**Six-axis material handling arm, 45 kg, long reach**

**Who needs it**
- Plants that load machine tools and move castings and crates between stations. One arm has to serve several machines standing round it.

**Goals**
- Payload 45 kg, reach 2606 mm from the first axis to the wrist centre.
- Works all round its base, with no dead sector.
- Shoulder swings 200°, elbow 250° against the upper arm, wrist bend ±110°. Wrist roll and flange make a full turn each way.
- Speeds: 160°/s on the three main axes, 220°/s on wrist roll and bend, 320°/s at the flange.
- Grippers and off-centre loads put 180 N m on wrist roll and bend, and 110 N m on the flange axis.
- Returns to a taught point within 0.1 mm, approached from the same side.

**Duty and safety**
- Starts and stops all day.
- If control and brakes fail, the ends of travel of the three main axes must stop the loaded arm from full speed. Parts may be replaced afterwards.

**Must fit**
- Floor: four M20 anchors on 388 x 460 mm. Base within 600 x 650 mm, cables unplugged.
- Tool: ISO 9409-1-100-6-M8.
- Our control cabinet: six servo axes, 400 V three-phase, 2.5 kW on average, two size 16B plugs at the rear of the base.
- 24 V, 16 signals and air for an 8 mm tube, available near the forearm.

**Limits**
- Mass up to 650 kg.
- Body IP54; forearm and wrist IP67.

**Making**
- 1,200 a year.
- We are a foundry and machine shop. We have no gear grinder, and our boring head stops at 100 mm.

## Design

**What the load does at 2.6 m**

45 kg weighs 441 N. The wrist moment of 180 N m puts its centre 408 mm from the wrist centre. At full stretch that is 2.86 m from the shoulder axis, or 1,260 N m from the payload alone. The links add more: I estimate 3,230 N m on J2 with the load held far out. J2 therefore sizes the arm.

A balancer would relieve J2, but it adds a moving unit behind the turret where the arm has to swing back. I leave it out and use a 4.5 kW motor of 30 N m through a 133:1 reducer: 30 x 133 x 0.85 = 3,390 N m. That is only 5% in hand. The 50 N m brake gives 6,650 N m at the joint, twice the estimate. At 180°/s the motor turns 3,990 rpm of its 4,000.

J1 uses the same motor, so there is one large motor to stock. J3 has 2.7 kW and is limited by its reducer to 1,180 N m. The payload takes 441 x 1.71 = 754 of that. The remaining 426 N m would carry the 43 kg of forearm and wrist at 1.0 m, and their centre lies at about that distance, so J3 has next to nothing in hand.

**One cheek, one arm, and the cables**

The lengths are 150 mm from J1 to J2, 1,150 to the elbow, then 170 up and 1,295 forward: 150 + 1,150 + 1,306 = 2,606 mm.

A forked shoulder would hold the arm from both sides. But the J2 motor occupies one end of that axis, and I want the harness to enter the arm at the other. A second cheek would stand in its way and need a bearing bored in line. So the arm hangs on one side of one cheek, on the reducer's own bearings. The price is twist: the arm's middle lies 203 mm beside the load, 90 N m from the payload at rest. A closed box section carries that.

J1 and J3 have hollow reducers with cable pipes of 60 and 47 mm bore. Their motors stand off the axis and drive through a spur pair, 24/88 and 23/82 teeth. A loop in the base and a bow in the arm share out the harness's twist. I estimate 172° a metre at J1 against a rating of 180, which is tight.

**Keeping motors and wires out of the wrist**

The J5 and J6 motors could sit at the wrist. At 4.4 kg each they would add 8.8 x 9.81 x 1.3 = 112 N m to J2, most of its margin, and their cables would have to survive 800° of J4. So all three 1 kW motors stand on top of the elbow, behind its gearbox. J4 turns the forearm, and two shafts, one inside the other, run through it to bevel pairs. Nothing electric goes beyond the elbow, which helps toward IP67. In exchange the wrist axes are coupled, and the cabinet must cancel that.

Rated torques come to 290, 290 and 200 N m. The inner shaft carries 16 N m at peak; its thinnest place, a 9.1 mm neck behind the spline, sees 108 MPa, so both shafts are 42CrMo4.

The J5 wheel has 93 teeth and the J4 wheel 99. That leaves 1.5 mm for the J4 pinion to slide past the J5 wheel as its motor goes in.

The wrist head is held on both sides, by the J5 reducer and by a crossed roller bearing opposite.

**Iron to the elbow, aluminium beyond it**

The base's 20 mm top carries the whole tilt. I estimate up to 98 MPa round its seat when J1 to J3 pull at the peaks they are held to, and 140 at their full ones. Grey iron would not last at that, so base, turret and upper arm are ductile iron. From the elbow outward every kilogram counts on J2, so elbow, forearm and wrist are A356 aluminium. The forearm's root is 123 mm outside and 106 inside; J3's whole peak, held to 2,060 N m, gives 25 MPa there.

All of these are sand castings. The insides are cored, and 1,200 a year is few for steel dies. Most machined faces stand 3 mm or more above the skin. Fitting bores over 100 mm are milled round and gauged. Flat lids and the stop bar are cut by laser; shafts, rings and gears are turned from bar or tube.

Spur gears are 16MnCr5, hobbed and case-hardened. With no gear grinder they stay as cut, so each tooth is thinned by 0.08 to 0.15 mm to leave room for growth in the quench. That shows at the tool: 0.30 mm of play at the J1 wheel's 110 mm radius, divided by 35, is up to 0.22 mm at the tool flange, 2.78 m out, when the load reverses.

Motors, cycloidal reducers, bearings and lip seals are bought. The reducers are ordered with our bores and screw circles.

**Stopping a loaded arm without brakes**

Stretched and loaded, the arm has an estimated 758 kg m² about J1. At 180°/s that is ½ x 758 x π² = 3.7 kJ, and about 4.35 kJ with the rotor. Rubber alone cannot take that in the few centimetres available.

*J1.* A fixed dog and tooth would leave about 10° dead. I hang the dog on a pin so that it swings aside and the turret makes its full turn. At 180.9° it drives a slide across the base, and the slide stretches a link of annealed 304 with a waist of 9 x 10 mm. I expect about 74 mm of stroke.

*J2.* Each end has a rubber buffer on a steel can, 58 mm across with a 2.5 mm wall. It should fold through about 40 mm at a mean 106 kN.

*J3.* The energy is much smaller, and a bolted iron block with rubber pads meets the blow. As drawn it is too stiff.

Link, cans and block are replaced after a crash.

**Building and servicing it**

Link, slide and keeper go into the base first. The turret, with the J1 reducer already in it, is lowered on and screwed from below. Then come the J2 cans, reducer and motors, and the arm. Elbow and wrist are built on benches. The forearm slides over the shafts, and the wrist is pushed on: inner spline first, then the outer one, then the pilot. The harness is drawn in with all covers off.

Grease enters J1 to J3 on the motor's side and leaves through the carrier. Zero marks at each axis let it be mastered again.

**Check against the brief**

- Reach: met, 2,606 mm.
- Payload: to be tested. J2 has 5% in hand and J3 next to none, and the J2 motor needs a heat run. The forearm and wrist must be weighed; if they take more than the 426 N m left to them, J3 needs a larger reducer.
- Wrist moments: met by the drives, 290, 290 and 200 N m rated; the life of the wrist's bearings is to be tested.
- Speeds: to be tested under load. The gearing gives 180, 250 and 360°/s, but lifting the stretched load at 180°/s takes 3,230 x 3.14 = 10 kW, which a 4.5 kW motor can give only for moments. The J6 motor needs 4,390 rpm of 5,000 with all wrist axes turning.
- Travel: met. J1 ±180°, shoulder 225°, elbow 280°, J4 and J6 ±400°, bend ±125°.
- Return within 0.1 mm: to be tested. From opposite sides the J1 mesh alone can exceed it.
- Starts and stops all day: not shown. The lives of gears, reducers and castings have to be worked out for a real cycle, and the harness run at J1's full twist.
- Mass: met by calculation, about 570 kg: 545 in the links, the rest harness, grease and paint.
- Base: met, 541 x 577 mm over plug and sockets. Anchors and tool flange are as given.
- Crash stops: missed at J2 and J3, to be tested at J1. A J2 crash may pass the J1 reducer's momentary tilt rating, so base, turret, arm and both reducers are inspected afterwards. The J2 cans must also fold at a lower force over a longer stroke, to be worked out so that this rating holds; that may take some of the shoulder's 25° of spare travel. At J3 the payload alone brings about 650 J, and the block's 6 mm pads, 112 mm from the axis, give way by 0.054 rad at most. That means about 12,000 N m, most of which tilts the J4 bearings, ordered for 5,200 N m at a stop. The block needs a part that yields over a longer stroke, to be worked out so that this rating holds; that may take some of the elbow's 30° of spare travel.
- IP54 and IP67: to be tested.
- Supply: 400 V and the two 16B sockets, met; 2.5 kW average, to be tested on a real cycle.
- Tool signals and air: met, with 8 inputs, 8 outputs and 24 V on a 24-pole socket and a coupling for 8 mm tube, on a plate at the elbow's front.
- Known weak spots: the J4 bearings are ordered for 2,600 N m of tilt, and J1 to J3 peaking together at full torque could reach about 3,480. The same peaks would put an estimated 185 MPa on the root of the upper arm's stop lug, against a fatigue limit of 165. J1 to J3 are therefore rated for 70% of their full peaks at the joint, 3,430, 5,930 and 2,060 N m in place of 4,900, 8,470 and 2,940, and the cabinet's amplifiers must be set to these limits. That gives 3,480 x 0.7 = 2,440 N m and 185 x 0.7 = 130 MPa. It costs J2 about half its acceleration when it lifts the load far out: 5,930 - 3,230 leaves 2,700 N m, where the full peak would leave 5,240. The tilt is then only 6% under its rating, on an estimate, and must still be measured in hard stops.

The model that follows still has the stiffer J2 cans and J3 block. That holds up its release, because a crash at either joint could bring the arm down.

design.py (build123d, millimetres) builds the pieces and their assembly, and ends with product, the parts list, where each made piece names the folder of its shop programs. Its other words: bodies: what moves as one, the first standing still; joins: how the copies of a body hold; joints: a tree, each at 0 in the pose drawn; holds_by: the pair that keeps a setting, or hand, or load; couples: gears, screws, belts and cables; cables: drawn only; order: each copy with the way it comes from, and how far; show: about six seconds of the product at work; stands: false if it is held, hung or bolted down; mounted: what a wall, door or bench holds; yearly: how many are made in a year; spec: the ratings, loads, sizes and flows of such a product; drives: what moves each axis; tools: tool points with their payload; tolerances: datums, sizes and fits that matter, by piece. Part 1 of 5:

FILE: design.py
"""Six-axis handling robot: 45 kg payload, 2606 mm reach, wrist driven from the elbow."""

from collections import namedtuple
from functools import cache
from math import acos, atan2, cos, degrees, hypot, pi, radians, sin, sqrt, tan

from build123d import *


# ---------------------------------------------------------------- words for sizes
# A link is drawn with the upper arm upright and the forearm level along -x. A side is "+x", "-y" and so on;
# a point on it is (y, z), (x, z) or (x, y). The corners of an outline may carry a radius.
Flat = namedtuple("Flat", "side at")  # a machined face
Bore = namedtuple("Bore", "side at centre d depth fit", defaults=[False])  # a fit has a lead-in; H7, under a bearing M7 or N7
Drilled = namedtuple("Drilled", "side at points d depth")  # through holes
Sunk = namedtuple("Sunk", "side at points d depth")  # counterbores and spot faces
Tapped = namedtuple("Tapped", "side at points d depth blind", defaults=[True])
Blind = namedtuple("Blind", "side at points d depth reamed point", defaults=[True, None])  # ends in the drill's point
Groove = namedtuple("Groove", "side at points inside d depth")
Round = namedtuple("Round", "start outer inner", defaults=[()])  # steps of a turned shape: (diameter, where it ends)
Keyseat = namedtuple("Keyseat", "d start length")
Neck = namedtuple("Neck", "d start end")  # behind a spline, for the hob to run out
Circlip = namedtuple("Circlip", "bore groove thickness gap")
SideRing = namedtuple("SideRing", "d at cord")  # an O-ring in a groove round a spigot
Gear = namedtuple("Gear", "module teeth start end thinning")
Bevel = namedtuple("Bevel", "module teeth width dished crown", defaults=[None])  # crown: the diameter that its tips are turned down to
Cup = namedtuple("Cup", "axis rim flange top foot crown edge")  # a flanged cover: three levels, two outlines, edge radius
Motor = namedtuple("Motor", "square circle screw flange spigot shoulder shaft end length cap rotor brake bearing socket key seal")
Reducer = namedtuple("Reducer", "axis case carrier input race bearings seal")
Entry = namedtuple("Entry", "bore ears angle")  # a split plate whose rubber insert grips the harness
Clip = namedtuple("Clip", "bore stand stud")  # a rubber-lined ring that opens, on a stud
Screws = namedtuple("Screws", "body frame side at points d length")
Dowels = namedtuple("Dowels", "host frame side at points d length")  # pressed half into that side of the host; the next piece slides on


def ring(d, angles, centre=(0, 0)):
    """Points on a circle of diameter d."""
    return [(centre[0] + d / 2 * cos(radians(a)), centre[1] + d / 2 * sin(radians(a))) for a in angles]


def evenly(count, first=0):
    return [first + 360 * k / count for k in range(count)]


def mirrored(half, index=1):
    """An outline or pattern and its mirror image, with that coordinate turned round."""
    return [*half, *[tuple(-v if i == index else v for i, v in enumerate(p)) for p in half[::-1]]]


def box(u0, u1, v0, v1, r=0):
    return [(u0, v0, r), (u1, v0, r), (u1, v1, r), (u0, v1, r)]


def moved(points, by):
    return [(p[0] + by[0], p[1] + by[1], *p[2:]) for p in points]


def turned_by(points, angle):
    return [(u * cos(radians(angle)) - v * sin(radians(angle)), u * sin(radians(angle)) + v * cos(radians(angle))) for u, v in points]


def ring_groove(side, at, bore, cord, centre=(0, 0)):
    """In a face, for an O-ring that is squeezed by a fifth."""
    return Groove(side, at, [centre], bore - 0.4 * cord, bore + 2.4 * cord, 0.8 * cord)


def clip_groove(side, bearing_at, centre, seat, clip):
    """In a bore, for the ring that lies against a bearing's face."""
    width = clip.thickness + 0.1
    return Groove(side, bearing_at + (width if side[0] == "+" else -width), [centre], seat - 2, clip.groove, width)


def dowel_seat(pins, centre=(0, 0)):
    return Blind(pins.side, pins.at, moved(pins.points, centre), pins.d - PIN_TIGHT, pins.length / 2)


def dowel_hole(pins):
    return Blind("+-"[pins.side[0] == "+"] + pins.side[1], pins.at, pins.points, pins.d + PIN_LOOSE, pins.length / 2 + 1)


def plug_hole(side, at, points, depth):
    """For flush plugs: the counterbore that the collar tightens on, and the thread through the wall."""
    d, (collar, height) = FLUSH_PLUG.outer[0][0], FLUSH_PLUG.outer[1]
    return [Sunk(side, at, points, collar + 0.5, height), Tapped(side, at - (height if side[0] == "+" else -height), points, d, depth - height, False)]


def zero_dot(side, at, p):
    """At an axis's zero it faces the notch in the reducer's case; after a lost encoder count the axis is mastered by them."""
    return Blind(side, at, [p], ZERO_MARK[0], ZERO_MARK[1], False)


def zero_notch(reducer, angle):
    return Drilled("-" + reducer.axis, reducer.case.start, ring(reducer.case.outer[0][0], [angle]), ZERO_MARK[0], ZERO_MARK[2])


def tip_d(module, teeth):
    return module * (teeth + 2)


# ---------------------------------------------------------------- axes and pose
SHOULDER = (-150, 565)  # J2, from the middle of the mounting face
UPPER_ARM = 1150
ELBOW_OFFSET = 170
FOREARM_LENGTH = 1295
TOOL_DISTANCE = 175
ARM_LEAN = 26.5  # back from upright
ELBOW_ANGLE = -10  # forearm against the square to the upper arm

FLOOR = Location()
CHEEK = Pos(SHOULDER[0], 0, SHOULDER[1])
ARM = CHEEK * Rot(0, ARM_LEAN, 0)
ARM_HEAD = ARM * Pos(0, 0, UPPER_ARM)
ELBOW = ARM_HEAD * Rot(0, ELBOW_ANGLE, 0)
FOREARM = ELBOW * Pos(0, 0, ELBOW_OFFSET)
WRIST = FOREARM * Pos(-FOREARM_LENGTH, 0, 0)
AXIS = [(0, 0)]

# ---------------------------------------------------------------- standards and fits
PITCH = {4: 0.7, 5: 0.8, 6: 1, 8: 1.25, 10: 1.5, 12: 1.75, 16: 2, 20: 2.5}
CLEAR = {4: 4.5, 5: 5.5, 6: 6.6, 8: 9, 10: 11, 12: 13.5, 16: 17.5, 20: 24}
HEAD = {4: (7, 3), 5: (8.5, 4), 6: (10, 5), 8: (13, 6), 10: (16, 8), 12: (18, 10), 16: (24, 14)}  # ISO 4762: head, key
SINK = {5: 10, 6: 11, 8: 14, 10: 18, 12: 20, 16: 26}
KEY = {12: (4, 4, 2.5), 15: (5, 5, 3), 19: (6, 6, 3.5), 24: (8, 7, 4), 30: (8, 5, 3), 32: (10, 8, 5)}  # DIN 6885, on 30 its low form: width, height, seat
BEARING = {"5901": (12, 24, 16), "6801": (12, 21, 5), "6702": (15, 21, 4), "6802": (15, 24, 5), "6302": (15, 42, 13), "6806": (30, 42, 7), "6006": (30, 55, 13), "508": (50, 66, 8),
           "6814": (70, 90, 10), "6818": (90, 115, 13)}  # sealed ball bearings; the 5901 is a needle and angular-contact bearing, the 508 a crossed roller bearing
TIGHT = 0.01  # on the shaft and off the bore, at bearings and pressed hubs
ALLOY_TIGHT = {"6806": 0.02, "508": 0.025}  # off their seats in aluminium, which grip up to 60 C; these bearings have a wider clearance, and a snap ring
WIDER_CLEARANCE = {"6801": "C3", "6806": "C3", "6802": "C4", "6302": "C4"}  # both rings are pressed; C4 where a second press fit squeezes the seat
PIN_TIGHT, PIN_LOOSE = 0.03, 0.02  # off the hole that holds a dowel, and on the one that slides over it
REAMER_ROOM = 0.5  # drilled beyond a reamed hole
FLOAT = 1  # behind a bearing that slides in its seat
SEAL_TIGHT = 0.25  # on the rubber coat of a lip seal
BUSH_TIGHT = 0.08  # in acetal, which swells when warm
SLIP = 0.03  # off spigots and shafts that slide in
LEAD = 0.5  # lead-in chamfers
MAIN_THINNING, WRIST_THINNING, HEAD_THINNING = 0.15, 0.13, 0.08  # off each spur tooth: room for growth and run-out in the quench, and for the fits
SPLINE_BACKLASH, BEVEL_BACKLASH = 0.025, 0.04  # off each tooth, times the module
BEVEL_SHIM = 0.5  # behind each mitre gear, chosen to set its mesh
J5_SPLINE, J6_SPLINE = (0.8, 35), (0.5, 21)  # involute: module, teeth
SPLINE_PLAY, SPLINE_LEAD, NECK_RADIUS = 0.03, 1.5, 1.5  # at each flank; the cone in a coupling's mouth
PRESSURE_ANGLE = 20
BLEND = 3  # small inside corners; those in the load path have their own radii, most others are drawn sharp
PAD = 3  # machined faces stand so far above the cast skin
DRILL_POINT, LONG_DRILL_POINT = 140, 118
O_RING = 2.5  # cord of the rings on the reducers' spigots
# Grease goes in on the motor's side of J1, J2 and J3, through the reducer, and out by a way in its carrier.
GREASE_WAY, PORT_RING = 8, (12, 2)  # its bore; the O-ring at its mouth
GASKET, GASKET_SQUEEZED = 1, 0.8  # under the panel, the service plate, the elbow cover and the wrist's lid
FLUSH_PLUG = Round(-8, [(8, 0), (12, 3)])  # M8, with a low collar
ZERO_MARK = (3, 1, 15)  # width, depth of a dot, length of a notch
ENTRY_HEIGHT, ENTRY_RIM, ENTRY_EAR = 8, 12, 14
CLIP_WIDTH, CLIP_WALL = 12, 1.5
PIPE_BUSH = (3, 12, 4)  # in the mouth of each cable pipe: flange, length, rim

# ---------------------------------------------------------------- motors
# flange (thickness); spigot (d, height); shaft (d, end, its thread); cap (d, length); rotor and brake (d, from, to);
# bearing (bore, outside, width); socket (size, height, place); seal (bore, cord)
LARGE_MOTOR = Motor(174, 200, 12, 15, (110, 4), 6, 32, (45, 10), 205, (90, 45), (106, -142, -30), (140, -182, -147), (40, 80, 18), (40, 34, -68), Keyseat(32, 10, 32), (118, 2.5))
ELBOW_MOTOR = Motor(130, 145, 8, 12, (110, 4), 5, 24, (36, 8), 150, (90, 38), (72, -100, -24), (92, -130, -106), (30, 62, 14), (34, 28, -105), Keyseat(24, 8, 25), (115, 2.5))
WRIST_MOTOR = Motor(90, 100, 6, 9, (80, 3), 4, 19, (36, 6), 130, (72, 30), (46, -88, -19), (64, -114, -93), (25, 47, 10), (22, 13, -110), Keyseat(19, 8, 25), (81, 1.5))
END_WASHER = {10: (40, 3), 8: (30, 2.5), 6: (24, 2)}  # under the draw bolts
PLUG_SEAT, PLUG_GRIP, PLUG_PITCH = 2, 7, 1  # a motor's socket: its flange, and the length and pitch of its thread
ENCODER_PLUG = (20, 16, 12, 12)  # width, length, height, thread

# ---------------------------------------------------------------- base
BASE_HEIGHT, BASE_WALL, BASE_CEILING, FOOT_HEIGHT, POST_HEIGHT = 155, 14, 135, 24, 122
BASE_FOOT = mirrored([(-225, 243, 8), (-201, 267, 8), (323, 267, 14)])
BASE_BOX = mirrored([(-224, 175, 6), (-180, 175, 16), (-150, 205, 16), (-104, 205, 10), (-104, 266, 6), (122, 266, 6), (122, 188, 16), (250, 188, 6)])
BASE_ROOM = mirrored([(-210, 161, 6), (-172, 161, 20), (-142, 191, 20), (-90, 191, 20), (-90, 252, 8), (108, 252, 8), (108, 174, 26), (250, 174, 8)])
BASE_POSTS = [box(-160, -95, 190, 265, 6), box(252, 322, 170, 266, 13)]
HOOD_FROM, HOOD_TO, HOOD_TOP = 230, 322, 185
HOOD = mirrored([(200, 0), (200, 115, 10), (160, 152, 20), (110, HOOD_TOP, 20)], 0)
TROUGH = [(-64, 158), (-28, 96, 12), (24, 96, 12), (74, 158)]  # the recess in the left wall
TROUGH_TO = -186
BASE_RIB_THICKNESS, BASE_RIB_UNDERSIDE, BASE_RIB_END = 12, 104, 255
BASE_RIB = [(140, BASE_CEILING), (215, BASE_RIB_UNDERSIDE), (BASE_RIB_END, BASE_RIB_UNDERSIDE), (BASE_RIB_END, BASE_CEILING)]  # it runs out toward the seat, where the top bends most
ANCHORS = mirrored([(-194, 230), (194, 230)])  # M20 on 388 x 460
EYEBOLTS = mirrored([(-138, 241), (288, 232)])  # for DIN 580 M16: a shank of 27, an eye of 63
BASE_DATUMS = mirrored([(150, 235)])  # for two dowels of 12 in the floor plate
BASE_VENTS = plug_hole("+z", BASE_HEIGHT, ring(332, evenly(4)), 21)  # for clamping, then plugged
# The J1 stop's dog meets the tooth of a slide, which lies on sliding paste in a channel across the hood. The heads of the link under it bear on the slide's ends
# and on the hood, so a blow from either side stretches the link. It stops the loaded arm from full speed, once, and is then replaced
SLIDE_AT, SLIDE_WIDTH, SLIDE_HALF, SLIDE_PLAY = 260, 36, 135, 0.3
SLIDE_FLOOR, SLIDE_TOP, SLIDE_GROOVE = 157, 191, (20, 10.5)  # its groove: width, depth
SLIDE = mirrored([(SLIDE_HALF, SLIDE_FLOOR), (SLIDE_HALF, 168), (100, SLIDE_TOP)], 0)  # its ends slope as the hood does
TOOTH_SPAN, TOOTH_NOSE, TOOTH_ANGLE, TOOTH_TOP = (242.5, 268), 6, 15, 211  # nose and back; the nose's radius; each flank's angle
TOOTH_APEX = TOOTH_SPAN[0] + TOOTH_NOSE - TOOTH_NOSE / sin(radians(TOOTH_ANGLE))
TOOTH = [(TOOTH_APEX, 0, TOOTH_NOSE), *mirrored([(TOOTH_SPAN[1], (TOOTH_APEX - TOOTH_SPAN[1]) * tan(radians(TOOTH_ANGLE)), 2)])]
LINK_THICKNESS, LINK_WAIST, LINK_BLEND, LINK_PLAY, LINK_CHAMFER = 10, 9, 4, 0.5, 0.5
LINK_HEAD, LINK_NECK = (60, 32), (SLIDE_GROOVE[0] - LINK_PLAY, 5)  # width, length; the necks centre it in the slide's groove
LINK_SHOULDER = SLIDE_HALF + LINK_PLAY
LINK = mirrored(mirrored([(LINK_HEAD[0] / 2, LINK_SHOULDER + LINK_HEAD[1], 8), (LINK_HEAD[0] / 2, LINK_SHOULDER, 1), (LINK_NECK[0] / 2, LINK_SHOULDER, 1),
                          (LINK_NECK[0] / 2, LINK_SHOULDER - LINK_NECK[1], 1), (LINK_WAIST / 2, LINK_SHOULDER - LINK_NECK[1], LINK_BLEND)]), 0)
CHANNEL = box(SLIDE_AT - SLIDE_WIDTH / 2 - SLIDE_PLAY, SLIDE_AT + SLIDE_WIDTH / 2 + SLIDE_PLAY, -180, 180)
LINK_NOTCHES = [box(HOOD_FROM - 24, 304, side * SLIDE_HALF, side * 166, 12) for side in (1, -1)]  # in each of the hood's shoulders, for a head
KEEPER, KEEPER_SCREWS = mirrored([(312, 100, 12), (270, 100, 4)]), mirrored([(292, 25), (292, 75)])  # it holds the slide down
KEEPER_SEAT, KEEPER_THICKNESS = HOOD_TOP - 2, 6
KEEPER_RECESS = box(SLIDE_AT - 10, KEEPER[0][0] + SLIDE_PLAY, -KEEPER[0][1] - SLIDE_PLAY, KEEPER[0][1] + SLIDE_PLAY, KEEPER[0][2])  # open to the channel
SLIDE_REBATE = (KEEPER[1][0] - 1, KEEPER_SEAT - SLIDE_PLAY)  # under the keeper: from, level
BASE_PLUG = Tapped("+y", 266, [(-56, 136)], 16, BASE_WALL, False)  # J1's grease outlet
J1_OUTLET = (BASE_PLUG.points[0][0], 104)  # under the carrier, between two screws
OUTLET_RIB = (26, 122)  # round the way from there to the plug: width, underside
OUTLET_WAY = Blind("+y", BASE_PLUG.at, BASE_PLUG.points, BASE_PLUG.d - PITCH[BASE_PLUG.d], BASE_PLUG.at - J1_OUTLET[1] + 6, False, LONG_DRILL_POINT)
BASE_STEP = box(-170, -68, 263, 270)  # in the right wall
J1_SEAT, J1_SEAT_D, J1_SCREW_BOSS_D = 158, 290, 270
J1_CARRIER_SCREWS = ring(230, evenly(12, 15))
J1_SCREW_SEAT = 127
J1_CARRIER_DOWEL = Dowels("Base", FLOOR, "+z", J1_SEAT, ring(230, [0]), 12, 30)
PANEL_AT, PANEL_THICKNESS = 325, 4
PANEL_BACK = PANEL_AT + GASKET_SQUEEZED
PANEL_FACE = PANEL_BACK + PANEL_THICKNESS
PANEL = box(-135, 135, 12, 160, 8)
PANEL_WINDOW = box(-116, 116, 30, 142, 12)
PANEL_SCREWS = mirrored([(126, 21), (126, 151), (42, 151), (42, 21)], 0)
SOCKET_PLACES, SOCKET_DEPTH, AIR_INLET = [(-92, 86), (-32, 86)], 20, (12, 86)  # power, signals
SOCKET_BODY, SOCKET_FLANGE, SOCKET_SCREWS = box(-17, 17, -40.5, 40.5, 4), box(-21.5, 21.5, -56.5, 56.5, 5), mirrored([(16, 51.5), (-16, 51.5)])  # size 16B
BATTERY_PLACE, BATTERY_BODY, BATTERY_FLANGE = (72, 86), box(-36, 36, -28, 28, 5), box(-42, 42, -42, 42, 6)
BATTERY_SCREWS, BATTERY_DEPTH = mirrored([(32, 35), (-32, 35)]), 62
EARTH_POINT, EARTH_WASHER = [(160, 40)], (6.4, 11, 0.7)  # for the protective conductor
TRUNK_LEVEL, BASE_CLIP_AT = 70, (208, -60)
BASE_LOOP = [(130, BASE_CLIP_AT[1]), (130, 140), (-170, 140), (-170, 0)]  # the slack for J1's turn
BASE_CLIP = Clip(55, BASE_CEILING - TRUNK_LEVEL, 9)
BASE_CUTS = [
    Flat("-z", 0),
    Sunk("-z", J1_SCREW_SEAT - 2, J1_CARRIER_SCREWS, SINK[16], 2),
    Tapped("-z", BASE_CEILING, [BASE_CLIP_AT], 6, 11),
    Blind("-z", 0, BASE_DATUMS, 12, 14),
    Flat("+z", J1_SEAT),
    Bore("+z", J1_SEAT, (0, 0), 110, 34, True),
    Drilled("+z", J1_SEAT, J1_CARRIER_SCREWS, CLEAR[16], 33),
    dowel_seat(J1_CARRIER_DOWEL),
    zero_dot("+z", BASE_HEIGHT, (0, 186)),
    *BASE_VENTS,
    Drilled("-z", 0, ANCHORS, CLEAR[20], FOOT_HEIGHT),
    Sunk("+z", FOOT_HEIGHT, ANCHORS, 40, 2),
    Tapped("+z", POST_HEIGHT, EYEBOLTS, 16, 31),
    Flat("+z", HOOD_TOP),
    Tapped("+z", KEEPER_SEAT, KEEPER_SCREWS, 10, 22),
    Tapped("+x", PANEL_AT, PANEL_SCREWS, 6, 12),
    Tapped("+x", HOOD_TO, EARTH_POINT, 6, BASE_WALL, False),
    Drilled("+z", J1_SEAT, [J1_OUTLET], GREASE_WAY, J1_SEAT - BASE_PLUG.points[0][1]),
    OUTLET_WAY,
    BASE_PLUG,
]

# ---------------------------------------------------------------- J1
J1_REDUCER = Reducer(
    "z",
    Round(161, [(356, 255), (300 - SLIP, 262)], [(280.1, 255.5), (132.1, 262)]),
    Round(150, [(110 - SLIP, J1_SEAT), (280, 255)], [(70.1, 198), (132.1, 224.9), (146.1, 240.1), (132.1, 255)]),
    Round(200, [(132, 225), (146, 240), (132, 290), (84 - SLIP, 296)], [(76, 296)]),
    (280, 18), (188, 232), (300, 258.5))
J1_RATIO = 35
J1_CASE_SCREWS = ring(328, evenly(16, 11.25))
J1_CASE_DOWEL = Dowels("Turret", FLOOR, "-z", J1_REDUCER.case.outer[0][1], ring(328, [0]), 10, 24)
J1_PIPE = Round(145, [(100, 150), (70, 362)], [(60, 362)])
J1_PIPE_SCREWS = ring(86, evenly(4))
J1_BUSH_BORE = 56
J1_WHEEL_GEAR, J1_PINION_GEAR = Gear(2.5, 88, 14, 36, MAIN_THINNING), Gear(2.5, 24, 26, 54, MAIN_THINNING)
J1_WHEEL = Round(0, [(132, 14), (225, 36), (97, 42), (90 + TIGHT, 55)], [(84, 7), (76, 55)])
J1_PINION = Round(0, [(48, 26), (65, 54)], [(32, 41), (42, 54)])
J1_WHEEL_AT, J1_WHEEL_SCREWS = 290, ring(113, evenly(6))
J1_WHEEL_CUTS = [Sunk("+z", 36, J1_WHEEL_SCREWS, SINK[8], 9), Drilled("+z", 27, J1_WHEEL_SCREWS, CLEAR[8], 27)]
J1_MOTOR_AT, J1_MOTOR_ANGLE = 360, 45
J1_MOTOR_CENTRE = ring(J1_WHEEL_GEAR.module * (J1_WHEEL_GEAR.teeth + J1_PINION_GEAR.teeth), [J1_MOTOR_ANGLE])[0]
J1_MOTOR_SCREWS = ring(LARGE_MOTOR.circle, evenly(4), J1_MOTOR_CENTRE)
J1_BEARING_AT, J1_SEAL_AT, J1_SEAL, J1_PIPE_BOSS = 332, 347, (70, 85, 8), (98, 364)
J1_ENTRY = Entry(57, 100, 135)
J1_ENTRY_SCREWS = ring(J1_ENTRY.ears, evenly(2, J1_ENTRY.angle))

# ---------------------------------------------------------------- turret
TURRET_SEAT, TURRET_SEAT_D, DECK = 255, 356, 355
J1_ROOM, J1_PIPE_HOLE, J1_MOTOR_PAD = (350, J1_BEARING_AT), 78, box(-88, 88, -88, 88, 14)
PLATFORM = [(136, TURRET_SEAT), (TURRET_SEAT_D / 2, TURRET_SEAT), (TURRET_SEAT_D / 2, 258), (210, 258, 3), (210, 274, 4), (201, 277, 3), (201, 291, 3), (186, 294, 3), (186, DECK, 6), (38, DECK), (38, J1_ROOM[1]),
            (J1_ROOM[0] / 2, J1_ROOM[1], 6), (J1_ROOM[0] / 2, 292, 3), (136, 292)]
PLATFORM_RIBS = [226, 256, 262, 300, 330, 120]  # between the panels of the wall
PLATFORM_RIB = box(178, 198, -11, 11, 4)
PLATFORM_STEP = (box(182, 210, 250, 266, 3), 64)  # under the rim, behind the stop: section, angle
PLATFORM_VENTS = ring(406, [5, 96, 215, 243, 316, 345])  # drains of the rim, also for clamping
DECK_PLUGS = ring(330, [217, 256])  # J1 grease inlet and vent
CHEEK_D, CHEEK_SEAT_D, CHEEK_FACE, CHEEK_BACK = 344, 326, -30, 22
CHEEK_FOOT = [(-305, 492), (-238, 362), (-196, 292), (-110, 292), (-48, 345), (-48, 378, 40), (-8, 470)]
CHEEK_ROOM = (268, 2)
J2_CASE_SCREWS = ring(300, evenly(16, 11.25))
J2_CASE_DOWEL = Dowels("Turret", CHEEK, "-y", CHEEK_FACE, ring(300, [90]), 10, 24)
J2_MOTOR_SCREWS = ring(LARGE_MOTOR.circle, evenly(4, 45))
J2_MOTOR_PAD = box(-84, 84, -84, 84, 6)
J2_PLUGS = ring(196, [0, 90, 180])  # grease inlets and vent
# The cradle props the cheek as J1 starts and stops. Its walls and its top run out into the cheek's back in blends
CRADLE_HEIGHT, CRADLE_BLEND, CRADLE_EDGE = 461, 12, 10  # the top blend passes under the motor cover
CRADLE_ABOVE = CRADLE_HEIGHT + CRADLE_BLEND + 2
CRADLE = [(300, (-150, 4), (-62, 4), 8, 118), (376, (-210, 28), (-54, 4), 11, 188),  # z; front and rear wall, each with its blend; from y, to y
          *[(z, (-232, 40), (-50, 24), CHEEK_BACK - PAD, 198) for z in (CRADLE_HEIGHT, CRADLE_ABOVE)]]
CRADLE_TOP = [(CHEEK_BACK - PAD, CRADLE_HEIGHT, CRADLE_BLEND), (210, CRADLE_HEIGHT), (210, 490), (CHEEK_BACK - PAD, 490)]
CRADLE_ROOM = [(DECK, box(-180, -84, 16, 152, 28)), (382, box(-194, -82, 16, 176, 28)), (CRADLE_ABOVE, [(-214, 16, 44), (-75, 16, 44), (-75, 187, 28), (-214, 187, 28)])]
CRADLE_WINDOW = box(60, 128, 386, 444, 26)
TUNNEL = [(-75, (12, 410), 74, 74, 26), (-268, (52, 358), 100, 80, 12)]  # y, centre, width, height, radius
TUNNEL_BORE, DUCT_AT = 56, -271
TUNNEL_ROOF_FROM = -180  # before it the tunnel is an open trough, as the arm comes down there when it crushes the rear stop
# The web under the tunnel and the cradle's rear wall make one beam across the deck, on which the cheek's heel stands. Its plan, and its top from the side.
TUNNEL_WEB = [(-116, -20), (-116, -25), (-88, -27, 30), (-46, -88, 60), (0, -172), (30, -172), (10, -80), (-8, -72), (-34, -38, 20), (-49, -4)]
TUNNEL_WEB_TOP = [(-180, 345), (0, 345), (0, 440), (-25, 440), (-25, 394, 44), (-180, 394)]
J2_CASE_ROOM = 332  # in the web, for the reducer's flange
DUCT_SCREWS = [(TUNNEL[1][1][0] + u, TUNNEL[1][1][1] + v) for u, v in [(-34, -24), (34, -24), (34, 20), (-34, 24)]]
# Each J2 stop is a rubber buffer on the cap of a thin steel can; the arm's lug meets it 1 degree beyond J2's range. The rubber takes a touch at teaching speed.
# The can is meant to fold up and stop the loaded arm from full speed, once; it is then replaced, with a key through the cap's thread.
# As drawn it is too stiff: a crash may pass the J1 reducer's momentary tilt rating. A softer can with a longer stroke is still to be worked out.
BUFFER, BUFFER_STUD = (54, 10), 10
CAN_D, CAN_LENGTH, CAP_D, CAP_TOP = 58, 60, 66, 66
CAN_BORE, CAN_FLOOR, CAP_SPIGOT, CAP_TIGHT = 53, 4, 4, 0.05
CAN = Round(0, [(CAN_D, CAN_LENGTH)], [(0, CAN_FLOOR), (CAN_BORE, CAN_LENGTH)])
CAP = Round(CAN_LENGTH - CAP_SPIGOT, [(CAN_BORE + CAP_TIGHT, CAN_LENGTH), (CAP_D, CAP_TOP)])
CAN_HOLE = Drilled("+z", CAN_FLOOR, AXIS, CLEAR[8], CAN_FLOOR)
CAP_THREAD, CAN_THREAD = Tapped("+z", CAP_TOP, AXIS, 10, CAP_TOP - CAP.start, False), Tapped("+z", 0, AXIS, 8, 15)
FRONT_STOP = Pos(-161, -72, 314) * Rot(0, -75, 0)  # the can's seat
REAR_STOP = Pos(72, -76, 380) * Rot(0, 25, 180)
J2_STOPS = [FRONT_STOP, REAR_STOP]
CAN_BOSS = (66, 42)  # under each seat: diameter, length
CAN_ROOM, CAN_ROOM_BLEND = mirrored([(-40, 40, 36), (50, 40)]), 4  # over each seat, for the folds
FRONT_STOP_BACK = [(-190, -20), (-135, -20, 10), (-135, -82, 10), (-143, -96), (-143, -125), (-190, -125)]  # closes the gear room behind the front can
RIM_RELIEF = (262, box(-220, -192, -112, -46, 6))  # for the lug's corner as it crushes the front can: floor, plan
STOP_LUG, STOP_AT = mirrored([(62, 196, 6), (62, 250, 12), (76, 250), (76, 259)], 0), -200  # it backs the whole bar, and blends into the step
STOP_SCREWS = [(-48, 223), (48, 223)]
STOP_DOWELS = Dowels("Turret", FLOOR, "-x", STOP_AT, mirrored([(26, 224.5)], 0), 12, 36)  # they key the bar to the lug
TURRET_COVER = Cup("y", CHEEK_BACK, 29, 234, [(-236, 440, 10), (-40, 440, 10), (-40, 681, 10), (-262, 681, 10), (-262, 488, 20)],
                   [(-200, 440, 10), (-48, 440, 10), (-48, 675, 10), (-244, 675, 10), (-244, 521, 20)], 6)  # its crown and front wall stand clear of the J2 motor's back
TURRET_COVER_FOOT = 467
ENCODER_HOOD, ENCODER_HOOD_TOP = mirrored([(18, -125), (53, -20, 50), (53, 53, 45)], 0), 279  # it narrows toward the plug
TURRET_COVER_SCREWS = [(SHOULDER[0] + u, SHOULDER[1] + v) for u, v in mirrored([(118, -50), (118, 60)], 0)]
COVER_WALL, COVER_FLANGE, COVER_BOSS = 5, 15, 18


def at_shoulder(points):
    return [(SHOULDER[0] + u, SHOULDER[1] + v) for u, v in points]


TURRET_CUTS = [
    Flat("-z", TURRET_SEAT),
    Bore("-z", TURRET_SEAT, (0, 0), 300, 8, True),
    Bore("-z", J1_BEARING_AT, (0, 0), BEARING["6818"][1], BEARING["6818"][2] + FLOAT, True),
    Bore("-z", J1_BEARING_AT + BEARING["6818"][2] + FLOAT, (0, 0), 106, 1),
    Bore("-z", J1_SEAL_AT, (0, 0), J1_SEAL[1], J1_SEAL[2], True),
    Tapped("-z", TURRET_SEAT, J1_CASE_SCREWS, 12, 23),
    dowel_seat(J1_CASE_DOWEL),
    Drilled("-z", 258, PLATFORM_VENTS, 6, 34),
    Flat("+z", J1_MOTOR_AT),
    Bore("+z", J1_MOTOR_AT, J1_MOTOR_CENTRE, LARGE_MOTOR.spigot[0], 5, True),
    Bore("+z", J1_MOTOR_AT - 5, J1_MOTOR_CENTRE, 70, J1_MOTOR_AT - 3 - J1_ROOM[1]),
    Tapped("+z", J1_MOTOR_AT, J1_MOTOR_SCREWS, 12, 23),
    Tapped("+z", J1_PIPE_BOSS[1], J1_ENTRY_SCREWS, 5, 10),
    Sunk("+z", DECK, DECK_PLUGS, 20, 1),
    Tapped("+z", DECK - 1, DECK_PLUGS, 12, DECK - 1 - J1_ROOM[1], False),
    Flat("-y", CHEEK_FACE),
    Flat("-y", DUCT_AT),
    Bore("-y", CHEEK_FACE, SHOULDER, 278, 11, True),
    Tapped("-y", CHEEK_FACE, at_shoulder(J2_CASE_SCREWS), 12, 26),
    dowel_seat(J2_CASE_DOWEL, SHOULDER),
    Tapped("-y", DUCT_AT, DUCT_SCREWS, 8, 18),
    Flat("+y", CHEEK_BACK),
    Bore("+y", CHEEK_BACK, SHOULDER, LARGE_MOTOR.spigot[0], 5, True),
    Bore("+y", CHEEK_BACK - 5, SHOULDER, 70, 16),
    Tapped("+y", CHEEK_BACK, at_shoulder(J2_MOTOR_SCREWS), 12, 20, False),
    Tapped("+y", CHEEK_BACK, TURRET_COVER_SCREWS, 6, 12),
    Tapped("+y", CHEEK_BACK - PAD, at_shoulder(J2_PLUGS), 8, 17, False),
    Tapped("-x", STOP_AT, STOP_SCREWS, 10, 28, False),
    Drilled("-x", STOP_AT, STOP_DOWELS.points, STOP_DOWELS.d - PIN_TIGHT, 23),
]
STOP_BAR, STOP_SLOT = mirrored([(34, 186, 4), (40, 194, 4), (66, 194, 6), (66, 236, 6)], 0), box(-24, 24, 194, 213, 0.5)
STOP_THICKNESS, STOP_PIN, STOP_EYE = 25, (12, 50), 12.2
STOP_PIVOT = (STOP_AT - STOP_THICKNESS / 2, 0)
STOP_SWING = 36  # to each side, until the dog lies against the end of its slot
# The controller's limits and the brakes stop J1. If they fail, the dog drives the base's slide, 1 degree beyond the range; the link there limits the force on it.
STOP_DOG = (24, 68, 18, 194.5)  # width, pivot to tip, thickness, underside
STOP_CUTS = [Drilled("-x", STOP_AT - STOP_THICKNESS, STOP_SCREWS, CLEAR[10], STOP_THICKNESS), Drilled("-z", STOP_BAR[0][1], [STOP_PIVOT], STOP_PIN[0] - PIN_TIGHT, STOP_PIN[1]),
             dowel_hole(STOP_DOWELS)]
DUCT = [(-222, 565, 60), (-205, 640, 36), (-112, 640, 30), (6, 503, 20), (16, 472, 20), (60, 430, 40), (114, 404, 8), (110, 320, 10), (68, 299, 20), (-42, 336, 40), (-214, 505, 50)]
DUCT_RIM, DUCT_FLOOR, DUCT_TOP = 15, 6, -286
DUCT_COVER = Cup("y", DUCT_TOP, -292, -329, None, None, 7)
DUCT_COVER_SCREWS = [(-188, 491), (-105, 408.5), (-28, 339.5), (102.5, 326), (105.5, 398), (-114, 628), (-58, 565.5)]
DUCT_POST_SCREW, DUCT_POST_SEAT = [(-199, 615.5)], -321  # the screw at the top corner is sunk in the crown
DUCT_CORNER = [(-198, 556), (-210, 627, 11), (-134, 617), (-160, 582)]  # which is filled out round it
DUCT_RUN, DUCT_LEVEL = [(62, 346), SHOULDER], -300  # the harness in it
DUCT_CLIP, DUCT_CLIP_AT = Clip(42, DUCT_AT - DUCT_FLOOR - DUCT_LEVEL, DUCT_FLOOR), tuple((a + b) / 2 for a, b in zip(*DUCT_RUN))
DUCT_CUTS = [Flat("-y", DUCT_TOP), Tapped("-y", DUCT_TOP, DUCT_COVER_SCREWS + DUCT_POST_SCREW, 6, 15, False), Sunk("-y", DUCT_AT - DUCT_FLOOR - 9, DUCT_SCREWS, SINK[8], 10),
             Tapped("-y", DUCT_AT - DUCT_FLOOR, [DUCT_CLIP_AT], 6, DUCT_FLOOR, False), Flat("+y", DUCT_AT), Drilled("+y", DUCT_AT, DUCT_SCREWS, CLEAR[8], DUCT_FLOOR)]
DUCT_COVER_CUTS = [Flat("+y", DUCT_TOP), Drilled("+y", DUCT_TOP, DUCT_COVER_SCREWS, CLEAR[6], 6), Drilled("+y", DUCT_TOP, DUCT_POST_SCREW, CLEAR[6], DUCT_TOP - DUCT_POST_SEAT),
                   Sunk("-y", DUCT_COVER.top, DUCT_POST_SCREW, SINK[6], DUCT_POST_SEAT - DUCT_COVER.top)]
TURRET_COVER_CUTS = [Flat("-y", CHEEK_BACK), Drilled("-y", CHEEK_BACK, TURRET_COVER_SCREWS, CLEAR[6], 7)]

# ---------------------------------------------------------------- J2 and upper arm
HUB_FACE, HUB_FLOOR, HUB_SEAT, HUB_D = -116, -144, -142, 324
J2_REDUCER = Reducer(
    "y",
    Round(-112, [(278, -52), (325, CHEEK_FACE), (278 - SLIP, -20), (260, -3)], [(250.1, -9.5), (50.1, -3)]),
    Round(-122, [(110 - SLIP, HUB_FACE), (250, -10)], [(0, -61), (50.1, -50.1), (64.1, -34.9), (50.1, -10)]),
    Round(-60, [(50, -50), (64, -35), (50, 16)], [(0, -26), (32, 16)]),  # the motor's keyed shaft slides into it
    (250, 16), (-84, -34), (278, -25))
J2_RATIO = 133
CLUSTERS = [30, 150, 270]
HUB_SCREWS = ring(224, [c + a for c in CLUSTERS for a in (-46, -19.5, -6.5, 6.5, 19.5, 46) if abs(c + a - 90) > 20])  # none under the arm
HUB_LARGE_SCREWS = ring(170, [c + a for c in CLUSTERS for a in (-11, 11)])
HUB_DOWEL = Dowels("Upper arm", ARM, "+y", HUB_FACE, ring(224, [90]), 12, 30)
HUB_PLATE = [(0, -119), (162, -119, 4), (162, -152, 10), (152, -162, 6), (140, -162, 4), (134, HUB_FLOOR, 4), (0, HUB_FLOOR)]
HUB_CROWN = [(146, -80), (162, -80, 4), (162, -156, 40), (146, -200, 6), (136, -200, 4), (132, HUB_FLOOR), (132, -125), (146, -119)]
HUB_SEAT_D, HUB_GAP_D, HUB_DISH_D, HUB_CORE = 252, 293, 268, 60
HUB_CROWN_ANGLE = 118  # to each side of the arm
HUB_LIP, HUB_LIP_ANGLE = [*HUB_CROWN[:2], (162, -124), HUB_CROWN[-1]], 9  # the crown's inner edge runs out in an S
HUB_LIP_END = [(-40, -60), (-30, -70), (10, -119.5, 26), (40, -119.5), (40, -60)]
HUB_BOSSES, HUB_BOSS = ring(286, [206, 334]), (28, -202)
HUB_RIB = [(60, -140), (140, -140), (140, -196), (60, -222)]
HUB_TUBE, HUB_TUBE_BLEND = (142, 120, -269), 6
ARM_HALF, ARM_NEAR, ARM_FAR, ARM_WALL, ARM_EDGE, ARM_FACE = 83, -252, -155, 9, 18, -258
ARM_FROM, ARM_WAIST, HEAD_D = 104, 915, 230
NECK_HALF = (47, 38)  # the channel from the tube into the arm: outside, inside
NECK_BLEND, NECK_END_HALF = 24, 75  # its walls run out into the end of the beam, which bends sideways as J1 starts and stops
NECK = mirrored([(NECK_HALF[0], 0), (NECK_HALF[0], ARM_FROM, NECK_BLEND), (NECK_END_HALF, ARM_FROM), (NECK_END_HALF, ARM_FROM + 10)], 0)
FLARE = [(100, 254, -80, -199, 40), (165, 222, -84, -212, 44), (230, 197, -100, -224, 42), (300, 178, -122, -234, 34), (375, 163, -144, -242, 26), (440, 152, -162, -246, 22)]  # z, width, y, y, radius
FLARE_WALL = 13  # thicker than the beam's, as the stop lug opens it
ARM_LUG, ARM_LUG_SIDES = mirrored([(78, 180), (120, 277, 6), (96, 291, 6), (30, 302)], 0), (-52, -104)
ARM_LUG_FOOT = (-165, mirrored([(60, 181), (76, 284, 6), (64, 304, 6), (30, 312)], 0))
ARM_LUG_CORE = mirrored([(68, 192, 6), (104, 274, 3), (92, 280, 6), (30, 290, 8)], 0)  # leaves an even wall
ARM_LUG_ROOM = [(-64, ARM_LUG_CORE), (ARM_LUG_SIDES[1], ARM_LUG_CORE), (-170, mirrored([(46, 194, 6), (60, 284, 3), (52, 295, 6), (26, 300, 8)], 0))]
LOWER_LID = box(-71, 71, 108, 266, 5)
LOWER_WINDOW = box(-48, 48, 116, 246, 34)  # the arm's bending and twist pass round its corners
LOWER_LID_SCREWS = mirrored([(63, 124), (63, 254)], 0)
LID_THICKNESS = 2
UPPER_LID_FROM, UPPER_PAD_FROM = 1030, 1018
UPPER_PAD_EARS, UPPER_PAD_HOLES = box(-104, 104, UPPER_PAD_FROM, 1100, 6), mirrored([(94, 1038)], 0)  # for the user's brackets
UPPER_PAD_FOOT = (-205, box(-78, 78, 985, 1100, 6))
UPPER_PAD_RAMP = [(z, mirrored([(76, -180), (half, ARM_NEAR + 1, r)], 0)) for z, half, r in [(880, ARM_HALF - 1, ARM_EDGE), (UPPER_PAD_FROM + 2, 103, 6)]]  # the beam's edges run out into the ears
UPPER_LID_SCREWS = [*ring(208, [-22.5, 22.5, 67.5, 112.5, 157.5, 202.5], (0, UPPER_ARM)), (-64, 1040), (64, 1040)]
J2_OUTLET, J3_OUTLET = ring(224, [357])[0], (55, 40)  # for grease, each from its axis
UPPER_LID_PLUG, LID_PLUG = (J3_OUTLET[0], UPPER_ARM + J3_OUTLET[1]), (12, 18)  # over the J3 outlet
HEAD_FACE, HEAD_SEAT, HEAD_ROOM, HEAD_SEAT_D, HEAD_CORE = -152, -176, 190, 178, 90
J3_CARRIER_SCREWS = ring(146, evenly(12, 21))
J3_CARRIER_DOWEL = Dowels("Upper arm", ARM_HEAD, "+y", HEAD_FACE, ring(146, [96]), 10, 24)
# The J3 lug's flanks lie flat on the stop's pads. The front one is turned further out, so that it stops the forearm and the wrist short of the upper arm
J3_LUG_FLANK, J3_LUG_RING, J3_LUG_SPREAD = [(19, -101.5), (29, -118)], (207, 243), 15  # the rear flank, from the J3 axis; inside and outside diameter; degrees
J3_LUG = moved([*J3_LUG_FLANK, *ring(J3_LUG_RING[1], (-90, -90 - J3_LUG_SPREAD)), *turned_by(mirrored(J3_LUG_FLANK, 0)[2:], -J3_LUG_SPREAD),
                *ring(J3_LUG_RING[0], (-90 - J3_LUG_SPREAD, -90))], (0, UPPER_ARM))
J3_LUG_TO = -129
HUB_DRAIN, HEAD_DRAINS, HEAD_FIXTURE_HOLES = [(0, 135)], mirrored([(57, 1062)], 0), ring(116, (0, 180), (0, UPPER_ARM))
TRUNK_IN_ARM, HEAD_LEVEL, ARM_CLIP_AT = -203, -222, (0, 257)  # the harness in the beam and in the head; its clip, behind the lower lid
ARM_BOW = [(0, 330), (-40, 600), (0, 900)]  # the slack for J3's turn
ARM_CLIP = Clip(40, TRUNK_IN_ARM - ARM_NEAR - ARM_WALL, 9)


def at_head(points):
    return [(u, v + UPPER_ARM) for u, v in points]

ARM_CUTS = [
    Flat("+y", HUB_FACE),
    Flat("+y", HEAD_FACE),
    Bore("+y", HUB_FACE, (0, 0), 110, 7, True),
    Bore("+y", HEAD_FACE, (0, UPPER_ARM), 104, 7, True),
    Drilled("+y", HUB_FACE, HUB_SCREWS, CLEAR[12], 28),
    Drilled("+y", HUB_FACE, HUB_LARGE_SCREWS, CLEAR[16], 28),
    Drilled("+y", HEAD_FACE, at_head(J3_CARRIER_SCREWS), CLEAR[12], 26),
    dowel_seat(HUB_DOWEL),
    dowel_seat(J3_CARRIER_DOWEL, (0, UPPER_ARM)),
    zero_dot("+y", HUB_FACE - PAD, (0, -146)),
    zero_dot("+z", UPPER_ARM + HEAD_D / 2, (0, -176)),
    Drilled("+y", HUB_FACE - PAD, HUB_DRAIN, 6, 26),
    Drilled("+y", ARM_FAR, HEAD_DRAINS, 6, 24),
    Drilled("-y", ARM_FACE, HEAD_DRAINS, 6, 22),
    Drilled("+y", HEAD_FACE, HEAD_FIXTURE_HOLES, 6, 26),
    Drilled("+y", HUB_FACE, [J2_OUTLET], 6.8, 28),
    Drilled("+y", HEAD_FACE, [UPPER_LID_PLUG], 6.8, 26),
    Flat("-y", ARM_FACE),
    Flat("-y", HUB_TUBE[2]),
    Sunk("-y", HUB_FLOOR - 6, HUB_SCREWS, SINK[12], 8),
    Sunk("-y", HUB_FLOOR - 6, HUB_LARGE_SCREWS, SINK[16], 8),
    Sunk("-y", HEAD_SEAT - 2, at_head(J3_CARRIER_SCREWS), SINK[12], 2),
    Sunk("-y", HUB_FLOOR, [J2_OUTLET], SINK[8], HUB_SEAT - HUB_FLOOR),
    Sunk("-y", HEAD_SEAT - 2, [UPPER_LID_PLUG], SINK[8], 2),
    Tapped("-y", HUB_SEAT, [J2_OUTLET], 8, 10, False),
    Tapped("-y", HEAD_SEAT, [UPPER_LID_PLUG], 8, 10, False),
    Tapped("-y", ARM_FACE, LOWER_LID_SCREWS + UPPER_LID_SCREWS, 6, 10),
    Tapped("-y", HUB_BOSS[1], HUB_BOSSES, 10, 16),
    Tapped("-y", ARM_FACE, UPPER_PAD_HOLES, 8, 12),
    Tapped("-y", ARM_FACE, [ARM_CLIP_AT], 6, ARM_NEAR + ARM_WALL - ARM_FACE, False),
]

# ---------------------------------------------------------------- J3 and elbow
J3_SEAT, J3_SEAT_D, J3_RING_TO = -95, 246, -62
J3_REDUCER = Reducer(
    "y",
    Round(-149, [(200, -115), (244, J3_SEAT), (200 - SLIP, -70)], [(176.1, -76.5), (104.1, -70)]),
    Round(-158, [(104 - SLIP, HEAD_FACE), (176, -77)], [(55.1, -122), (104.1, -108.1), (114.1, -97.9), (104.1, -77)]),
    Round(-120, [(104, -108), (114, -98), (104, -69), (128, -60), (68 - SLIP, -55)], [(60, -55)]),
    (176, 12), (-124, -94), (200, -86))
J3_RATIO = 35
J3_CASE_SCREWS = ring(222, evenly(14))
J3_CASE_DOWEL = Dowels("Elbow housing", ELBOW, "-y", J3_SEAT, ring(222, [90]), 8, 20)
J3_PIPE = Round(-163, [(84, -158), (55, -9)], [(47, -9)])
J3_PIPE_SCREWS = ring(70, evenly(4))
J3_BUSH_BORE = 42
J3_WHEEL_GEAR, J3_PINION_GEAR = Gear(2, 82, 6, 24, MAIN_THINNING), Gear(2, 23, 21, 43, MAIN_THINNING)
J3_WHEEL = Round(0, [(128, 6), (168, 24), (76, 30), (70 + TIGHT, 40)], [(68, 6), (60, 40)])
J3_PINION = Round(0, [(36, 21), (50, 43)], [(24, 32.5), (32, 43)])
J3_WHEEL_AT, J3_WHEEL_SCREWS = -60, ring(114, evenly(6))  # outside the wheel's bearing, which is pressed on first
J3_WHEEL_CUTS = [Sunk("+z", 24, J3_WHEEL_SCREWS, SINK[6], 6.5), Drilled("+z", 17.5, J3_WHEEL_SCREWS, CLEAR[6], 17.5)]
J3_MOTOR_AT = -8
J3_MOTOR_CENTRE = (J3_WHEEL_GEAR.module * (J3_WHEEL_GEAR.teeth + J3_PINION_GEAR.teeth) / 2, 0)  # off the axis, so that the harness passes through the joint
J3_MOTOR_SCREWS = ring(ELBOW_MOTOR.circle, evenly(4, 45), J3_MOTOR_CENTRE)
J3_BEARING_AT, J3_SEAL, J3_PIPE_BOSS, J3_PIPE_HOLE = -30, (55, 70, 8), 100, 63
J3_ENTRY = Entry(42, 116, 90)
J3_ENTRY_SCREWS = ring(J3_ENTRY.ears, evenly(2, J3_ENTRY.angle))
J3_PLUGS = mirrored([(-45, 52)])  # grease inlet and vent
ELBOW_WALL = 9
BAY = [(-146, -64, 8), (-20, -94, 60), (60, -101, 60), (194, -98, 14), (194, 104, 14), (160, 124, 20), (-100, 124, 20), (-146, 72, 14)]
BAY_MOUTH, BAY_LEDGE = [*BAY[:6], (-82, 124, 10), (-88, 82, 6), (-146, 72, 8)], 10  # round the J4 boss
BAY_SIDES, BAY_FLOOR, BAY_POCKET = (-82, 60), -20, -70
BAY_POCKETS = [[(-137, -52, 6), (-95, -58), (-85, 0), (-85, 54), (-137, 54, 6)], [(70, -91), (185, -89, 8), (185, 98, 8), (157, 115, 10), (45, 115), (45, 60), (70, 0)]]
SADDLE_BLEND = 20  # between the gearbox's back and the bay's roof, where the forearm's moment turns the corner
SADDLE = [(-146, 56), (-146, 146), (-91, 146), (-91, 124, SADDLE_BLEND), (-10, 124), (-10, 100), (-104, 56)]  # ties the J4 gearbox to the J3 ring
SADDLE_SIDE = [(-80, 110), (-92, 110), (-92, 126, 8), (-104, 126), (-104, 130), (-80, 130)]  # its blend under the gearbox
BULKHEAD = [(-146, 58), (-104, 58, 20), (-76, 80, 20), (-66, 110, 12), (-20, 110), (-10, 124), (-146, 124)]  # closes the bay under it
SADDLE_END, SADDLE_END_LEVELS = [(-100, 50), (-79, 50), (-79, 57), (-91, 57, 10), (-91, 68), (-100, 68)], (104, 146)  # its blend on the motor's side
SADDLE_CORE = (50, 104, box(-110, -74, -58, -36, 10))  # rises from the bay into the saddle's thickest place
J3_ROOM = (184, 64)  # round the wheel and the pinion
BAY_SCREWS = [(-138, -57), (-15, -86.5), (186, -90), (186, 99), (50, 116), (-75, 116), (-138, 65)]
BAY_SCREW_BOSS = 14  # runs down the wall to the floor, which feeds it in the mould
ELBOW_COVER = Cup("y", BAY_SIDES[1], 66, 190, None, [(-116, -42, 8), (-20, -66, 40), (50, -76, 40), (176, -76, 12), (176, 76, 12), (150, 96, 16), (-58, 96, 10), (-66, 58, 16), (-116, 50, 10)], 6)
ELBOW_COVER_CUTS = [Flat("-y", BAY_SIDES[1]), Drilled("-y", BAY_SIDES[1], BAY_SCREWS, CLEAR[6], 6)]
SERVICE_AT, SERVICE_PLATE, SERVICE_WINDOW = -149, box(-78, 52, -58, 56, 5), box(-51, 29, -43, 38, 20)
SERVICE_BACK = SERVICE_AT - GASKET_SQUEEZED
SERVICE_FACE = SERVICE_BACK - PANEL_THICKNESS
SERVICE_SCREWS = [(39, 44), (-58, 44), (39, -44), (-58, -44)]
SERVICE_PORTS = [(4, 14), (-29, -20)]  # tool signals, tool air
PORT_THREAD, PORT_LENGTH = 20, 12
CABLE_RISER = ((-40, 14), 44)  # from the bay up to the wrist motors
RISER_PAD = (138, box(-96, -3, -23, 51, 4))  # on the roof: top, outline
RISER_SEAL = (3, box(-90, -4, -22, 50, 3))  # foam, squeezed by a third under the wrist motor cover
# The stop is drawn on the J3 axis: x runs outward, z away from its seat.
J3_STOP_ANGLE, J3_STOP_WIDTH, J3_STOP_BOSS = 142.5, 60, box(112, 162, -31, 31, 6)
J3_STOP_SPAN, J3_STOP_LEVELS = (103, 123, 160), (33, 50)  # nose, foot, back; underside of the nose, top
J3_STOP_PAD = (6, box(J3_STOP_SPAN[0], 154, *J3_STOP_LEVELS))
J3_STOP_HOLES, J3_STOP_PINS = [(135, 0), *mirrored([(148, 17)])], mirrored([(132, 21)])
J3_STOP_SCREWS = turned_by(J3_STOP_HOLES, J3_STOP_ANGLE)
J3_STOP_DOWELS = Dowels("Elbow housing", ELBOW, "-y", J3_SEAT, turned_by(J3_STOP_PINS, J3_STOP_ANGLE), 10, 30)
J3_STOP_CUTS = [Sunk("+z", J3_STOP_LEVELS[1], J3_STOP_HOLES, SINK[12], 15), Drilled("+z", 35, J3_STOP_HOLES, CLEAR[12], 35), Flat("-z", 0),
                dowel_hole(J3_STOP_DOWELS._replace(side="+z", at=0, points=J3_STOP_PINS))]

# ---------------------------------------------------------------- wrist gearbox in the elbow, J4 and forearm
J4_SEAT, GEARBOX_BACK, J6_MOTOR_AT = -165, -88, -71
J4_CENTRE = (0, ELBOW_OFFSET)
GEARBOX = mirrored([(138, 126, 6), (148, 140, 8), (148, 272, 10), (118, 298, 10)], 0)
WRIST_COVER_RIM = mirrored([(93, RISER_PAD[0] + 2, 3), (97, GEARBOX[0][1], 3), *GEARBOX[:4]], 0)  # its floor arches over the saddle's blend
GEARBOX_FRONT = mirrored([(112, 128, 6), (124, 142, 8), (128, 266, 10), (106, 294, 10)], 0)
GEARBOX_LEVELS = (-140, -116)
GEARBOX_RIB = (4, 6, box(-96, 96, ELBOW_OFFSET, 293, 24))  # an arch on its front, from one pinion's bump to the other: height, width, outline
GEAR_ROOM, PINION_ROOM, J4_MOUTH, J4_SCREW_BOSS_TO = (-101, -129), (58, -157, -153), 156, -138
PINION_ROOM_BLEND = 10  # the rooms cut into the J4 boss, and the forearm's moment passes round their floors
GEAR_POST, GEAR_POSTS = 30, mirrored([(76, 246)], 0)  # they tie the upper half of that boss to the back wall
GEAR_ROOM_OUTLINE = mirrored([(118, 162, 16), (122, 263, 6), (103, 288, 6)], 0)
BACK_HAUNCH, J6_WHEEL_ROOM = [(-95, 60), (-119, 60), (-119, 140, 20), (-95, 168)], 106  # the back wall thickens toward the saddle, round the J6 wheel
J4_BOSS_D, PINION_BUMP = 206, (74, -163)
WRIST_MODULE = 1.5
# The J5 wheel is the smaller, so that the J4 pinion passes it at any angle.
J4_PINION_GEAR, SHORT_PINION_GEAR = Gear(WRIST_MODULE, 27, 46, 62, WRIST_THINNING), Gear(WRIST_MODULE, 33, 29, 44, WRIST_THINNING)
J4_WHEEL_GEAR, J5_WHEEL_GEAR, J6_WHEEL_GEAR = [Gear(WRIST_MODULE, teeth, 0, 14, WRIST_THINNING) for teeth in (99, 93, 63)]
WRIST_MESHES = [(J4_WHEEL_GEAR.teeth, J4_PINION_GEAR.teeth), (J5_WHEEL_GEAR.teeth, SHORT_PINION_GEAR.teeth), (J6_WHEEL_GEAR.teeth, SHORT_PINION_GEAR.teeth)]
SIDE_DISTANCE, SIDE_SPREAD = WRIST_MODULE * sum(WRIST_MESHES[0]) / 2, 91
SIDE_RISE = sqrt(SIDE_DISTANCE**2 - SIDE_SPREAD**2)
WRIST_MOTOR_PLACES = [(-SIDE_SPREAD, SIDE_RISE), (SIDE_SPREAD, SIDE_RISE), (0, WRIST_MODULE * sum(WRIST_MESHES[2]) / 2)]  # J4, J5, J6
WRIST_MOTOR_FACES = [GEARBOX_BACK, GEARBOX_BACK, J6_MOTOR_AT]
WRIST_MOTOR_SCREWS = [ring(WRIST_MOTOR.circle, evenly(4, 45), p) for p in WRIST_MOTOR_PLACES]
J4_PINION = Round(0, [(32, 46), (43.5, 62)], [(19, 54), (26, 62)])
SHORT_PINION = Round(0, [(32, 29), (52.5, 44)], [(19, 36), (26, 44)])
J4_WHEEL = Round(0, [(151.5, 14)], [(48, 10), (54, 14)])
J5_WHEEL = Round(0, [(142.5, 14), (46, 36)], [(30 - TIGHT, 36)])
J5_SLEEVE = Round(J5_WHEEL.outer[-1][1], [(34, 42)], [(30.1, 42)])  # between the J5 wheel and its shaft's bearing
J6_WHEEL = Round(0, [(97.5, 14), (28, 16)], [(15 - TIGHT, 16)])
J6_WHEEL_SPACER = (15, 18, 12.5)  # between the wheel and its bearing; hardened and ground, for the lip of the tube's seal
TUBE_SEAL, TUBE_SEAL_AT = (18, 24, 4), 2  # in the mouth of the J5 shaft
LARGE_SNAP_RING = Circlip(38.6, 43.2, 1.5, 5)  # SB 42, against each 6806
WHEELS_AT = (-140, -122, -105)
J4_WHEEL_SCREWS = ring(68, evenly(6))
J4_WHEEL_WAYS = Drilled("-z", 0, ring(116, evenly(3, 30)), 6, J4_WHEEL_GEAR.end)  # grease passes through them, also for clamping
J4_WHEEL_CUTS = [Sunk("-z", 0, J4_WHEEL_SCREWS, SINK[5], 5.5), Drilled("-z", 5.5, J4_WHEEL_SCREWS, CLEAR[5], 8.5), J4_WHEEL_WAYS]
ADAPTER_AT, FOREARM_ROOT, FOREARM_NOSE = -227, -257, -1150
J4_REDUCER = Reducer(
    "x",
    Round(-224, [(164, -183), (196, J4_SEAT), (160 - SLIP, -157)], [(140.1, -163.5), (80.1, -157)]),
    Round(-232, [(70 - SLIP, ADAPTER_AT), (140, -164)], [(38, -202), (80.1, -190.1), (88.1, -181.9), (80.1, -164)]),
    Round(-200, [(80, -190), (88, -182), (80, -154), (54 - SLIP, -151)], [(49, -151)]),
    (140, 20), (-222, -186), (160, -161))  # its main bearings are taper rollers, 120 x 150 x 20
J4_RATIO = 27
# The carrier's centre tube reaches through the hollow input and holds the J5 shaft's bearing close behind its wheel, so that the shaft runs in the forearm alone.
J4_CENTRE_TUBE = Round(-204, [(48, -160)], [(J4_REDUCER.carrier.inner[0][0], -171), (BEARING["6806"][1] - TIGHT, -160)])
J4_CLIP_GROOVE = clip_groove("+x", WHEELS_AT[1] - J5_SLEEVE.outer[0][1], (0, 0), 42, LARGE_SNAP_RING)
J4_CASE_SCREWS = ring(180, evenly(16, degrees(atan2(SIDE_RISE, -SIDE_SPREAD)))[1:])  # none over the J4 pinion
J4_CASE_DOWEL = Dowels("Elbow housing", FOREARM, "-x", J4_SEAT, ring(180, [degrees(atan2(SIDE_RISE, -SIDE_SPREAD)) + 4.5 * 360 / 16]), 8, 20)
J4_CARRIER_SCREWS = ring(104, evenly(12, 15))
FOREARM_SCREWS = ring(140, evenly(12))
ADAPTER = Round(0, [(156, 30), (84 - SLIP, 36)], [(70, 6), (40, 29), (47, 36)])
ADAPTER_SEAL, SEAL_RACE, SEAL_RACE_AT = (37, 47, 7), (32, 37, 20), 128  # the lip runs on a hardened ring that stands above the whole shaft
ADAPTER_DOWEL = Dowels("Forearm adapter", FOREARM, "+x", ADAPTER_AT, ring(104, [0]), 8, 20)
FOREARM_DOWEL = ADAPTER_DOWEL._replace(side="-x", at=FOREARM_ROOT)  # in the other end of the same hole
ADAPTER_GROOVE = ring_groove("+z", 30, 122, 2)  # under the forearm's flange
ADAPTER_CUTS = [Sunk("+z", 30, J4_CARRIER_SCREWS, SINK[8], 9), Drilled("+z", 21, J4_CARRIER_SCREWS, CLEAR[8], 21), Tapped("+z", 30, FOREARM_SCREWS, 8, 18),
                ADAPTER_GROOVE, zero_dot("-y", -ADAPTER.outer[0][0] / 2, (0, 5)), Drilled("+z", 30, ADAPTER_DOWEL.points, ADAPTER_DOWEL.d - PIN_TIGHT, 30)]
WRIST_COVER_SCREWS = mirrored([(112, 141), (104, 276)], 0)
WRIST_COVER_END = [(116, 256), (74, 298), (74, 310), (130, 310), (130, 120), (86, 120)]
WRIST_COVER_WALL = 4.5
WRIST_COVER_SEAL = (4.5, 7)  # foam, squeezed by a third under its rim: thickness, width
WRIST_COVER_PORT_PLACES, WRIST_COVER_PORT_BOSS = [(-62, 252), (27, 207)], (20, 11)  # diameter, and depth from the outside
